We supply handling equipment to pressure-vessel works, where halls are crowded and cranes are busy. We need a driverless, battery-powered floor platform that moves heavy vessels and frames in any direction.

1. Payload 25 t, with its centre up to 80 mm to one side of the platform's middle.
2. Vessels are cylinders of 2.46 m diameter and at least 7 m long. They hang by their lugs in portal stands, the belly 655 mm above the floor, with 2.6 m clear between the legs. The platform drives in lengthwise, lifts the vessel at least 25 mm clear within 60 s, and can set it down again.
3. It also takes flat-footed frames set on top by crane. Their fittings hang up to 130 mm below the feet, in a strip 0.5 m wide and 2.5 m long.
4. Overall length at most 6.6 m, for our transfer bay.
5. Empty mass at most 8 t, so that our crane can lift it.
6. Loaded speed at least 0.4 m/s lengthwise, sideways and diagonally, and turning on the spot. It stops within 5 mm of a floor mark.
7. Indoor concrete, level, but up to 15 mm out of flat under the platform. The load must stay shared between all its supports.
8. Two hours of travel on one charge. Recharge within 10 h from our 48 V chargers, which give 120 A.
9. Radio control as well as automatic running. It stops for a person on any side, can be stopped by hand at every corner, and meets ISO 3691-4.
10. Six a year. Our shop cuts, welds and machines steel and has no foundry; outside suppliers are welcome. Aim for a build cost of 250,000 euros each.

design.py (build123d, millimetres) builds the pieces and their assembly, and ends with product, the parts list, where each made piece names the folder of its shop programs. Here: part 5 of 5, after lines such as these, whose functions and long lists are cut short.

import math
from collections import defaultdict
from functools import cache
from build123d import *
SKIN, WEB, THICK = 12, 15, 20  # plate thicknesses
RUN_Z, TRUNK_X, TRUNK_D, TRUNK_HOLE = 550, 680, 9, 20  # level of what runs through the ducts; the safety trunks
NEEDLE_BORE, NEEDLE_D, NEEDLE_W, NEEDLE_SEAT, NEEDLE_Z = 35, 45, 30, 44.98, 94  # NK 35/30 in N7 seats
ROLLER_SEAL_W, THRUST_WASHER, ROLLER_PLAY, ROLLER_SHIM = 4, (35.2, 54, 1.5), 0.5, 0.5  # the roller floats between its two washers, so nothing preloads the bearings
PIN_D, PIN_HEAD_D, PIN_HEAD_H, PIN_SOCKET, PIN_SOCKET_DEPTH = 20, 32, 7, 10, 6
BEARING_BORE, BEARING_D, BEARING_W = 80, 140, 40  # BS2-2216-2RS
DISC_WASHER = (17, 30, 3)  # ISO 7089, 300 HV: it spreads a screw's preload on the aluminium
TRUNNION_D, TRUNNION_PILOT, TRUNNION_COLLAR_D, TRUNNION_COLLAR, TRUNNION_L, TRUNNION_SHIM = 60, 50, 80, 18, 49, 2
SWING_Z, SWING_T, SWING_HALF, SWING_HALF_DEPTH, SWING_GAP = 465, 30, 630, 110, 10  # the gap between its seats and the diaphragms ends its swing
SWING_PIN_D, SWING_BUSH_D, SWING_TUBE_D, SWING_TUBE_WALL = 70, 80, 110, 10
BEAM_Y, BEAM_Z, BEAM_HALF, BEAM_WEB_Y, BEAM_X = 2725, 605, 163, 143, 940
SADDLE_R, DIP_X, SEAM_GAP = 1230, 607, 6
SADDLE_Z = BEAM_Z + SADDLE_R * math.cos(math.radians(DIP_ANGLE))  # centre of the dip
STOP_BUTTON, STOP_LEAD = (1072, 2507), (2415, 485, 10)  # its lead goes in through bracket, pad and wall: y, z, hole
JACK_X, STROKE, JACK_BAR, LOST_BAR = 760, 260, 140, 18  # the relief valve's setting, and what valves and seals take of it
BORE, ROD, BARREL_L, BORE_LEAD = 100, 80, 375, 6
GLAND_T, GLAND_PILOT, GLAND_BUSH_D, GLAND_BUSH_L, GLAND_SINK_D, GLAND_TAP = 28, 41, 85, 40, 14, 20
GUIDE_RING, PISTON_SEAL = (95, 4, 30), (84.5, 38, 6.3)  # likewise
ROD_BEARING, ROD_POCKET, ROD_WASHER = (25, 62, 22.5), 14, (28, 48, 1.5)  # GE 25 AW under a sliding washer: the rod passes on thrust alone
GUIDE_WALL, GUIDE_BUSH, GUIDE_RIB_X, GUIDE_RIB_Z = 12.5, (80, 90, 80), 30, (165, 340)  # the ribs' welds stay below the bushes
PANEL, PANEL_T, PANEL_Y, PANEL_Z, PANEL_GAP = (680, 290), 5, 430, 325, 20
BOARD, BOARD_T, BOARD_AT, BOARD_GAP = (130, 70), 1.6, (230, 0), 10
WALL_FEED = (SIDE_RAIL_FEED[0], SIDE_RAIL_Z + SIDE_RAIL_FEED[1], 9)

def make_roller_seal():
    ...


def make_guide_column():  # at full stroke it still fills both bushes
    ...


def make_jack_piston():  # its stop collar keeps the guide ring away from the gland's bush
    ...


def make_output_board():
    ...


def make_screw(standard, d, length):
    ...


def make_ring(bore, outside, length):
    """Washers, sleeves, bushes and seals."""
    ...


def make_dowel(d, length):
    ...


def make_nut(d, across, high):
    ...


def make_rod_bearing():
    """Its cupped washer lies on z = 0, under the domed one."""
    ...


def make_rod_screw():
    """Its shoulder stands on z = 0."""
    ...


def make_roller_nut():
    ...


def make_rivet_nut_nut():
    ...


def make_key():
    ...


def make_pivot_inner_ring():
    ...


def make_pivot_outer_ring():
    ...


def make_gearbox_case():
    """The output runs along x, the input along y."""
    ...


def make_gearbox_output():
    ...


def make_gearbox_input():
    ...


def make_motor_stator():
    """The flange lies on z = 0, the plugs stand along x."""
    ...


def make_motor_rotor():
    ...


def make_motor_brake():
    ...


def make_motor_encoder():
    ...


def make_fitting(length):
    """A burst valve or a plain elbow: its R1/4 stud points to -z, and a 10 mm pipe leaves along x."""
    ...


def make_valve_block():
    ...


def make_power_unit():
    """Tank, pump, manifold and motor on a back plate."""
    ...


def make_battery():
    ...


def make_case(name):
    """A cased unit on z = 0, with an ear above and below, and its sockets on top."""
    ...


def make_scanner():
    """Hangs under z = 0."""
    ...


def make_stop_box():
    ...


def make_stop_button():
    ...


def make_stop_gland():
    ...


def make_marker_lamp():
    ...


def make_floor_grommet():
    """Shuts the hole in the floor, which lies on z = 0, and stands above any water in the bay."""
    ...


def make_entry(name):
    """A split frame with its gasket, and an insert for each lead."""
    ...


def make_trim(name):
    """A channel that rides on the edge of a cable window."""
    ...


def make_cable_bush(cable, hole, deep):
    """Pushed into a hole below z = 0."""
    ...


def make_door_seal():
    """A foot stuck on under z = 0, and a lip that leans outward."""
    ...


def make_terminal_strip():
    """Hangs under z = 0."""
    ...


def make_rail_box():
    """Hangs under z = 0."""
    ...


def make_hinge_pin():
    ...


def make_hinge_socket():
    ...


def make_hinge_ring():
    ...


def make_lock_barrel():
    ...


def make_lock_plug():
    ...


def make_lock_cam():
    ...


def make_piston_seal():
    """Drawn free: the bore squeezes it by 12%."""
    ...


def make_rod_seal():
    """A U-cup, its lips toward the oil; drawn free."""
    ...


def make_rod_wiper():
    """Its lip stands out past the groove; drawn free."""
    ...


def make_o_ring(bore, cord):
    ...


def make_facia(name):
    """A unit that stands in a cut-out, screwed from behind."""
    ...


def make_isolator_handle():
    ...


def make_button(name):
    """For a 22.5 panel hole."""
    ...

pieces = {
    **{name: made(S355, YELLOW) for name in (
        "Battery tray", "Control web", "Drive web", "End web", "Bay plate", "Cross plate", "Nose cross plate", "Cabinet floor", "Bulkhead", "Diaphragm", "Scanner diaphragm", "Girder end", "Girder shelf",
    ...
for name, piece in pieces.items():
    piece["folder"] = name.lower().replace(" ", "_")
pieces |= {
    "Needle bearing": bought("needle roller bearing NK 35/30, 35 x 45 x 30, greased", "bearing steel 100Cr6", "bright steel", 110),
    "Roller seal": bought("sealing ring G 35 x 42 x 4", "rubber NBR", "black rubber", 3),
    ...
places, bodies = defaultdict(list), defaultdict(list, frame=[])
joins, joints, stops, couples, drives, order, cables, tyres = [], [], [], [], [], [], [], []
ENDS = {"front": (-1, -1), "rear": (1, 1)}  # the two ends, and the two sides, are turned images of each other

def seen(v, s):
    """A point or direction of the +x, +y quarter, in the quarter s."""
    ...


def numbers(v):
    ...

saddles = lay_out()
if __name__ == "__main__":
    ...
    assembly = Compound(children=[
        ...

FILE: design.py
        *[at * make_jack_piston() for at in places["Jack piston"]],  # Jack piston
        *[at * make_guide_column() for at in places["Guide column"]],  # Guide column
        *[at * make_output_board() for at in places["Output board"]],  # Output board
        *[at * make_ring(NEEDLE_BORE + 0.02, NEEDLE_D, NEEDLE_W) for at in places["Needle bearing"]],  # Needle bearing
        *[at * make_roller_seal() for at in places["Roller seal"]],  # Roller seal
        *[at * make_ring(*THRUST_WASHER) for at in places["Thrust washer"]],  # Thrust washer
        *[at * make_ring(PIN_D, 28, ROLLER_SHIM) for at in places["Roller shim"]],  # Roller shim
        *[at * make_ring(TRUNNION_D, 75, TRUNNION_SHIM) for at in places["Trunnion shim"]],  # Trunnion shim

        *[at * make_ring(SWING_PIN_D, SWING_BUSH_D + 0.07, SWING_T) for at in places["Swing bush"]],  # Swing bush
        *[at * make_ring(GUIDE_BUSH[0], GUIDE_BUSH[1] + 0.07, GUIDE_BUSH[2]) for at in places["Guide bush"]],  # Guide bush
        *[at * make_roller_nut() for at in places["Roller nut"]],  # Roller nut
        *[at * make_rivet_nut_nut() for at in places["Rivet nut"]],  # Rivet nut
        *[at * make_ring(*DISC_WASHER) for at in places["Disc washer"]],  # Disc washer
        *[at * make_nut(20, 30, 18) for at in places["Rest nut"]],  # Rest nut
        *[at * make_screw("ISO4017", 20, 70) for at in places["Rest bolt"]],  # Rest bolt
        *[at * make_dowel(12, 36) for at in places["Dowel 12x36"]],  # Dowel 12x36
        *[at * make_dowel(16, 50) for at in places["Dowel 16x50"]],  # Dowel 16x50
        *[at * make_key() for at in places["Shaft key"]],  # Shaft key
        *[at * make_ring(BEARING_BORE, 112, BEARING_W) for at in places["Bearing inner ring"]],  # Bearing inner ring
        *[at * make_ring(112.04, BEARING_D, BEARING_W) for at in places["Bearing outer ring"]],  # Bearing outer ring
        *[at * make_pivot_inner_ring() for at in places["Pivot inner ring"]],  # Pivot inner ring
        *[at * make_pivot_outer_ring() for at in places["Pivot outer ring"]],  # Pivot outer ring
        *[at * make_gearbox_case() for at in places["Gearbox case"]],  # Gearbox case
        *[at * make_gearbox_output() for at in places["Gearbox output"]],  # Gearbox output
        *[at * make_gearbox_input() for at in places["Gearbox input"]],  # Gearbox input
        *[at * make_motor_stator() for at in places["Motor stator"]],  # Motor stator
        *[at * make_motor_rotor() for at in places["Motor rotor"]],  # Motor rotor
        *[at * make_motor_brake() for at in places["Motor brake"]],  # Motor brake
        *[at * make_motor_encoder() for at in places["Motor encoder"]],  # Motor encoder
        *[at * make_piston_seal() for at in places["Piston seal"]],  # Piston seal
        *[at * make_ring(GUIDE_RING[0], BORE - 0.06, GUIDE_RING[2]) for at in places["Guide ring"]],  # Guide ring
        *[at * make_ring(ROD, GLAND_BUSH_D + 0.08, GLAND_BUSH_L) for at in places["Rod bush"]],  # Rod bush
        *[at * make_rod_bearing() for at in places["Rod bearing"]],  # Rod bearing
        *[at * make_ring(*ROD_WASHER) for at in places["Rod washer"]],  # Rod washer
        *[at * make_rod_screw() for at in places["Rod screw"]],  # Rod screw
        *[at * make_rod_seal() for at in places["Rod seal"]],  # Rod seal
        *[at * make_rod_wiper() for at in places["Rod wiper"]],  # Rod wiper
        *[at * make_o_ring(100, 3) for at in places["Gland ring"]],  # Gland ring
        *[at * make_fitting(43) for at in places["Burst valve"]],  # Burst valve
        *[at * make_fitting(36) for at in places["Pipe elbow"]],  # Pipe elbow
        *[at * make_valve_block() for at in places["Valve block"]],  # Valve block
        *[at * make_power_unit() for at in places["Power unit"]],  # Power unit
        *[at * make_battery() for at in places["Battery"]],  # Battery
        *[at * make_case("Servo drive") for at in places["Servo drive"]],  # Servo drive
        *[at * make_case("Vehicle controller") for at in places["Vehicle controller"]],  # Vehicle controller
        *[at * make_case("Safety controller") for at in places["Safety controller"]],  # Safety controller
        *[at * make_case("Safety relay") for at in places["Safety relay"]],  # Safety relay
        *[at * make_case("Radio receiver") for at in places["Radio receiver"]],  # Radio receiver
        *[at * make_case("Main fuse") for at in places["Main fuse"]],  # Main fuse
        *[at * make_case("Contactor") for at in places["Contactor"]],  # Contactor
        *[at * make_case("Distribution block") for at in places["Distribution block"]],  # Distribution block
        *[at * make_case("Converter") for at in places["Converter"]],  # Converter
        *[at * make_case("Input box") for at in places["Input box"]],  # Input box
        *[at * make_case("Stripe sensor") for at in places["Stripe sensor"]],  # Stripe sensor
        *[at * make_case("Stroke sensor") for at in places["Stroke sensor"]],  # Stroke sensor
        *[at * make_scanner() for at in places["Safety scanner"]],  # Safety scanner
        *[at * make_stop_box() for at in places["Stop box"]],  # Stop box
        *[at * make_stop_button() for at in places["Stop button"]],  # Stop button
        *[at * make_stop_gland() for at in places["Stop gland"]],  # Stop gland
        *[at * make_marker_lamp() for at in places["Marker lamp"]],  # Marker lamp
        *[at * make_floor_grommet() for at in places["Floor grommet"]],  # Floor grommet
        *[at * make_entry("Bay entry") for at in places["Bay entry"]],  # Bay entry
        *[at * make_entry("Control entry") for at in places["Control entry"]],  # Control entry
        *[at * make_entry("Drive entry") for at in places["Drive entry"]],  # Drive entry
        *[at * make_entry("Power entry") for at in places["Power entry"]],  # Power entry
        *[at * make_entry("Motor entry") for at in places["Motor entry"]],  # Motor entry
        *[at * make_entry("Feed entry") for at in places["Feed entry"]],  # Feed entry
        *[at * make_cable_bush(TRUNK_D, TRUNK_HOLE, SKIN) for at in places["Trunk bush"]],  # Trunk bush
        *[at * make_trim("Bulkhead trim") for at in places["Bulkhead trim"]],  # Bulkhead trim
        *[at * make_trim("Diaphragm trim") for at in places["Diaphragm trim"]],  # Diaphragm trim
        *[at * make_trim("Link trim") for at in places["Link trim"]],  # Link trim
        *[at * make_trim("Nose trim") for at in places["Nose trim"]],  # Nose trim
        *[at * make_trim("Hose trim") for at in places["Hose trim"]],  # Hose trim
        *[at * make_cable_bush(6, STOP_LEAD[2], THICK) for at in places["Stop lead bush"]],  # Stop lead bush
        *[at * make_cable_bush(3, WALL_FEED[2], 3) for at in places["Lamp lead bush"]],  # Lamp lead bush
        *[at * make_door_seal() for at in places["Door seal"]],  # Door seal
        *[at * make_terminal_strip() for at in places["Terminal strip"]],  # Terminal strip
        *[at * make_rail_box() for at in places["Rail box"]],  # Rail box
        *[at * make_hinge_pin() for at in places["Hinge pin"]],  # Hinge pin
        *[at * make_hinge_socket() for at in places["Hinge socket"]],  # Hinge socket
        *[at * make_hinge_ring() for at in places["Hinge ring"]],  # Hinge ring
        *[at * make_lock_barrel() for at in places["Lock barrel"]],  # Lock barrel
        *[at * make_lock_plug() for at in places["Lock plug"]],  # Lock plug
        *[at * make_lock_cam() for at in places["Lock cam"]],  # Lock cam
        *[at * make_nut(19, 22, 3) for at in places["Lock nut"]],  # Lock nut
        *[at * make_facia("Display") for at in places["Display"]],  # Display
        *[at * make_facia("Filter fan") for at in places["Filter fan"]],  # Filter fan
        *[at * make_facia("Isolator") for at in places["Isolator"]],  # Isolator
        *[at * make_facia("Battery meter") for at in places["Battery meter"]],  # Battery meter
        *[at * make_facia("Charging socket") for at in places["Charging socket"]],  # Charging socket
        *[at * make_isolator_handle() for at in places["Isolator handle"]],  # Isolator handle
        *[at * make_button("Key switch") for at in places["Key switch"]],  # Key switch
        *[at * make_button("Push button") for at in places["Push button"]],  # Push button
        *[at * make_button("Sounder") for at in places["Sounder"]],  # Sounder
        *[at * make_button("Aerial") for at in places["Aerial"]],  # Aerial
        *[at * make_button("Pilot lamp") for at in places["Pilot lamp"]],  # Pilot lamp
        *[at * make_ring(22, 29, 5) for at in places["Panel nut"]],  # Panel nut
        *[at * make_ring(8.4, 20, PANEL_GAP) for at in places["Spacer"]],  # Spacer
        *[at * make_ring(3.2, 6, BOARD_GAP) for at in places["Board spacer"]],  # Board spacer
        *[at * make_screw("ISO10642", 6, 20) for at in places["Countersunk screw M6x20"]],  # Countersunk screw M6x20
        *[at * make_screw("ISO4762", 10, 25) for at in places["Cap screw M10x25"]],  # Cap screw M10x25
        *[at * make_screw("ISO4762", 16, 55) for at in places["Cap screw M16x55"]],  # Cap screw M16x55
        *[at * make_screw("ISO4762", 16, 70) for at in places["Cap screw M16x70"]],  # Cap screw M16x70
        *[at * make_screw("ISO4762", 8, 30) for at in places["Cap screw M8x30"]],  # Cap screw M8x30
        *[at * make_screw("ISO10642", 12, 30) for at in places["Countersunk screw M12x30"]],  # Countersunk screw M12x30
        *[at * make_screw("ISO4017", 16, 40) for at in places["Bolt M16x40"]],  # Bolt M16x40
        *[at * make_screw("ISO10642", 10, 30) for at in places["Countersunk screw M10x30"]],  # Countersunk screw M10x30
        *[at * make_screw("ISO4017", 20, 65) for at in places["Bolt M20x65"]],  # Bolt M20x65
        *[at * make_screw("ISO4762", 6, 16) for at in places["Cap screw M6x16"]],  # Cap screw M6x16
        *[at * make_screw("ISO4762", 8, 20) for at in places["Cap screw M8x20"]],  # Cap screw M8x20
        *[at * make_screw("ISO4762", 8, 25) for at in places["Cap screw M8x25"]],  # Cap screw M8x25
        *[at * make_screw("ISO4762", 5, 8) for at in places["Cap screw M5x8"]],  # Cap screw M5x8
        *[at * make_screw("ISO7380", 6, 12) for at in places["Button screw M6x12"]],  # Button screw M6x12
        *[at * make_screw("ISO4762", 8, 35) for at in places["Cap screw M8x35"]],  # Cap screw M8x35
        *[at * make_screw("ISO4762", 20, 55) for at in places["Cap screw M20x55"]],  # Cap screw M20x55
        *[at * make_screw("ISO4762", 16, 45) for at in places["Cap screw M16x45"]],  # Cap screw M16x45
        *[at * make_screw("ISO4762", 5, 20) for at in places["Cap screw M5x20"]],  # Cap screw M5x20
        *[at * make_screw("ISO4762", 20, 60) for at in places["Cap screw M20x60"]],  # Cap screw M20x60
        *[at * make_screw("ISO10642", 10, 25) for at in places["Countersunk screw M10x25"]],  # Countersunk screw M10x25
        *[at * make_screw("ISO7380", 5, 10) for at in places["Button screw M5x10"]],  # Button screw M5x10
        *[at * make_screw("ISO4762", 4, 12) for at in places["Cap screw M4x12"]],  # Cap screw M4x12
        *[at * make_screw("ISO4762", 16, 25) for at in places["Cap screw M16x25"]],  # Cap screw M16x25
        *[at * make_screw("ISO10642", 6, 35) for at in places["Countersunk screw M6x35"]],  # Countersunk screw M6x35
        *[at * make_screw("ISO4762", 5, 16) for at in places["Cap screw M5x16"]],  # Cap screw M5x16
        *[at * make_screw("ISO4762", 5, 10) for at in places["Cap screw M5x10"]],  # Cap screw M5x10
        *[at * make_screw("ISO4762", 3, 16) for at in places["Cap screw M3x16"]],  # Cap screw M3x16
        *[at * make_screw("ISO4762", 4, 8) for at in places["Cap screw M4x8"]],  # Cap screw M4x8
        *[at * make_screw("ISO4017", 12, 20) for at in places["Bolt M12x20"]],  # Bolt M12x20
        *[at * make_screw("ISO7380", 6, 10) for at in places["Button screw M6x10"]],  # Button screw M6x10
        *[at * make_screw("ISO7380", 5, 12) for at in places["Button screw M5x12"]],  # Button screw M5x12
    ])
    PAYLOAD = 25000
    product = {
        "name": "25 t omnidirectional transport platform",
        "yearly": 6,
        "pieces": pieces,
        "bodies": dict(bodies),
        "joins": joins,
        "joints": joints,
        "stops": stops,
        "couples": couples,
        "drives": drives,
        "tools": [{"on": saddle, "at": numbers(seen((0, BEAM_Y, SADDLE_Z - SADDLE_R), e)), "payload_kg": PAYLOAD / 2} for saddle, e in zip(saddles, ENDS.values())],
        "carries": [{"on": saddles, "newtons": PAYLOAD * 9.81}],
        "rolls": {"along": [0, 1, 0], "wheels": tyres},  # it also runs sideways and turns on the spot
        "tolerances": {"together": [["Bogie wall", "Bearing cap"], ["Drive wall", "Bearing cap"], ["Bracket plate", "Bracket pad"]]},  # dowel holes, reamed with the two screwed together
        "cables": cables,
        "order": order,
        "show": [
            {"move": {joint["name"]: 90 for joint in joints if joint["name"].endswith("lock")}, "seconds": 0.3},
            {"move": {"roll": 1200}, "seconds": 1.8},
            {"move": {"front lift": STROKE, "rear lift": STROKE}, "seconds": 1.2},
            {"move": {"roll": 0}, "seconds": 1.8},
            {"move": {"front lift": 0, "rear lift": 0}, "seconds": 1.2}],
        "spec": {"grams": 6000000, "volts": 48, "loads": [{"in": "Jack barrel-1", "bar": JACK_BAR}]},
    }
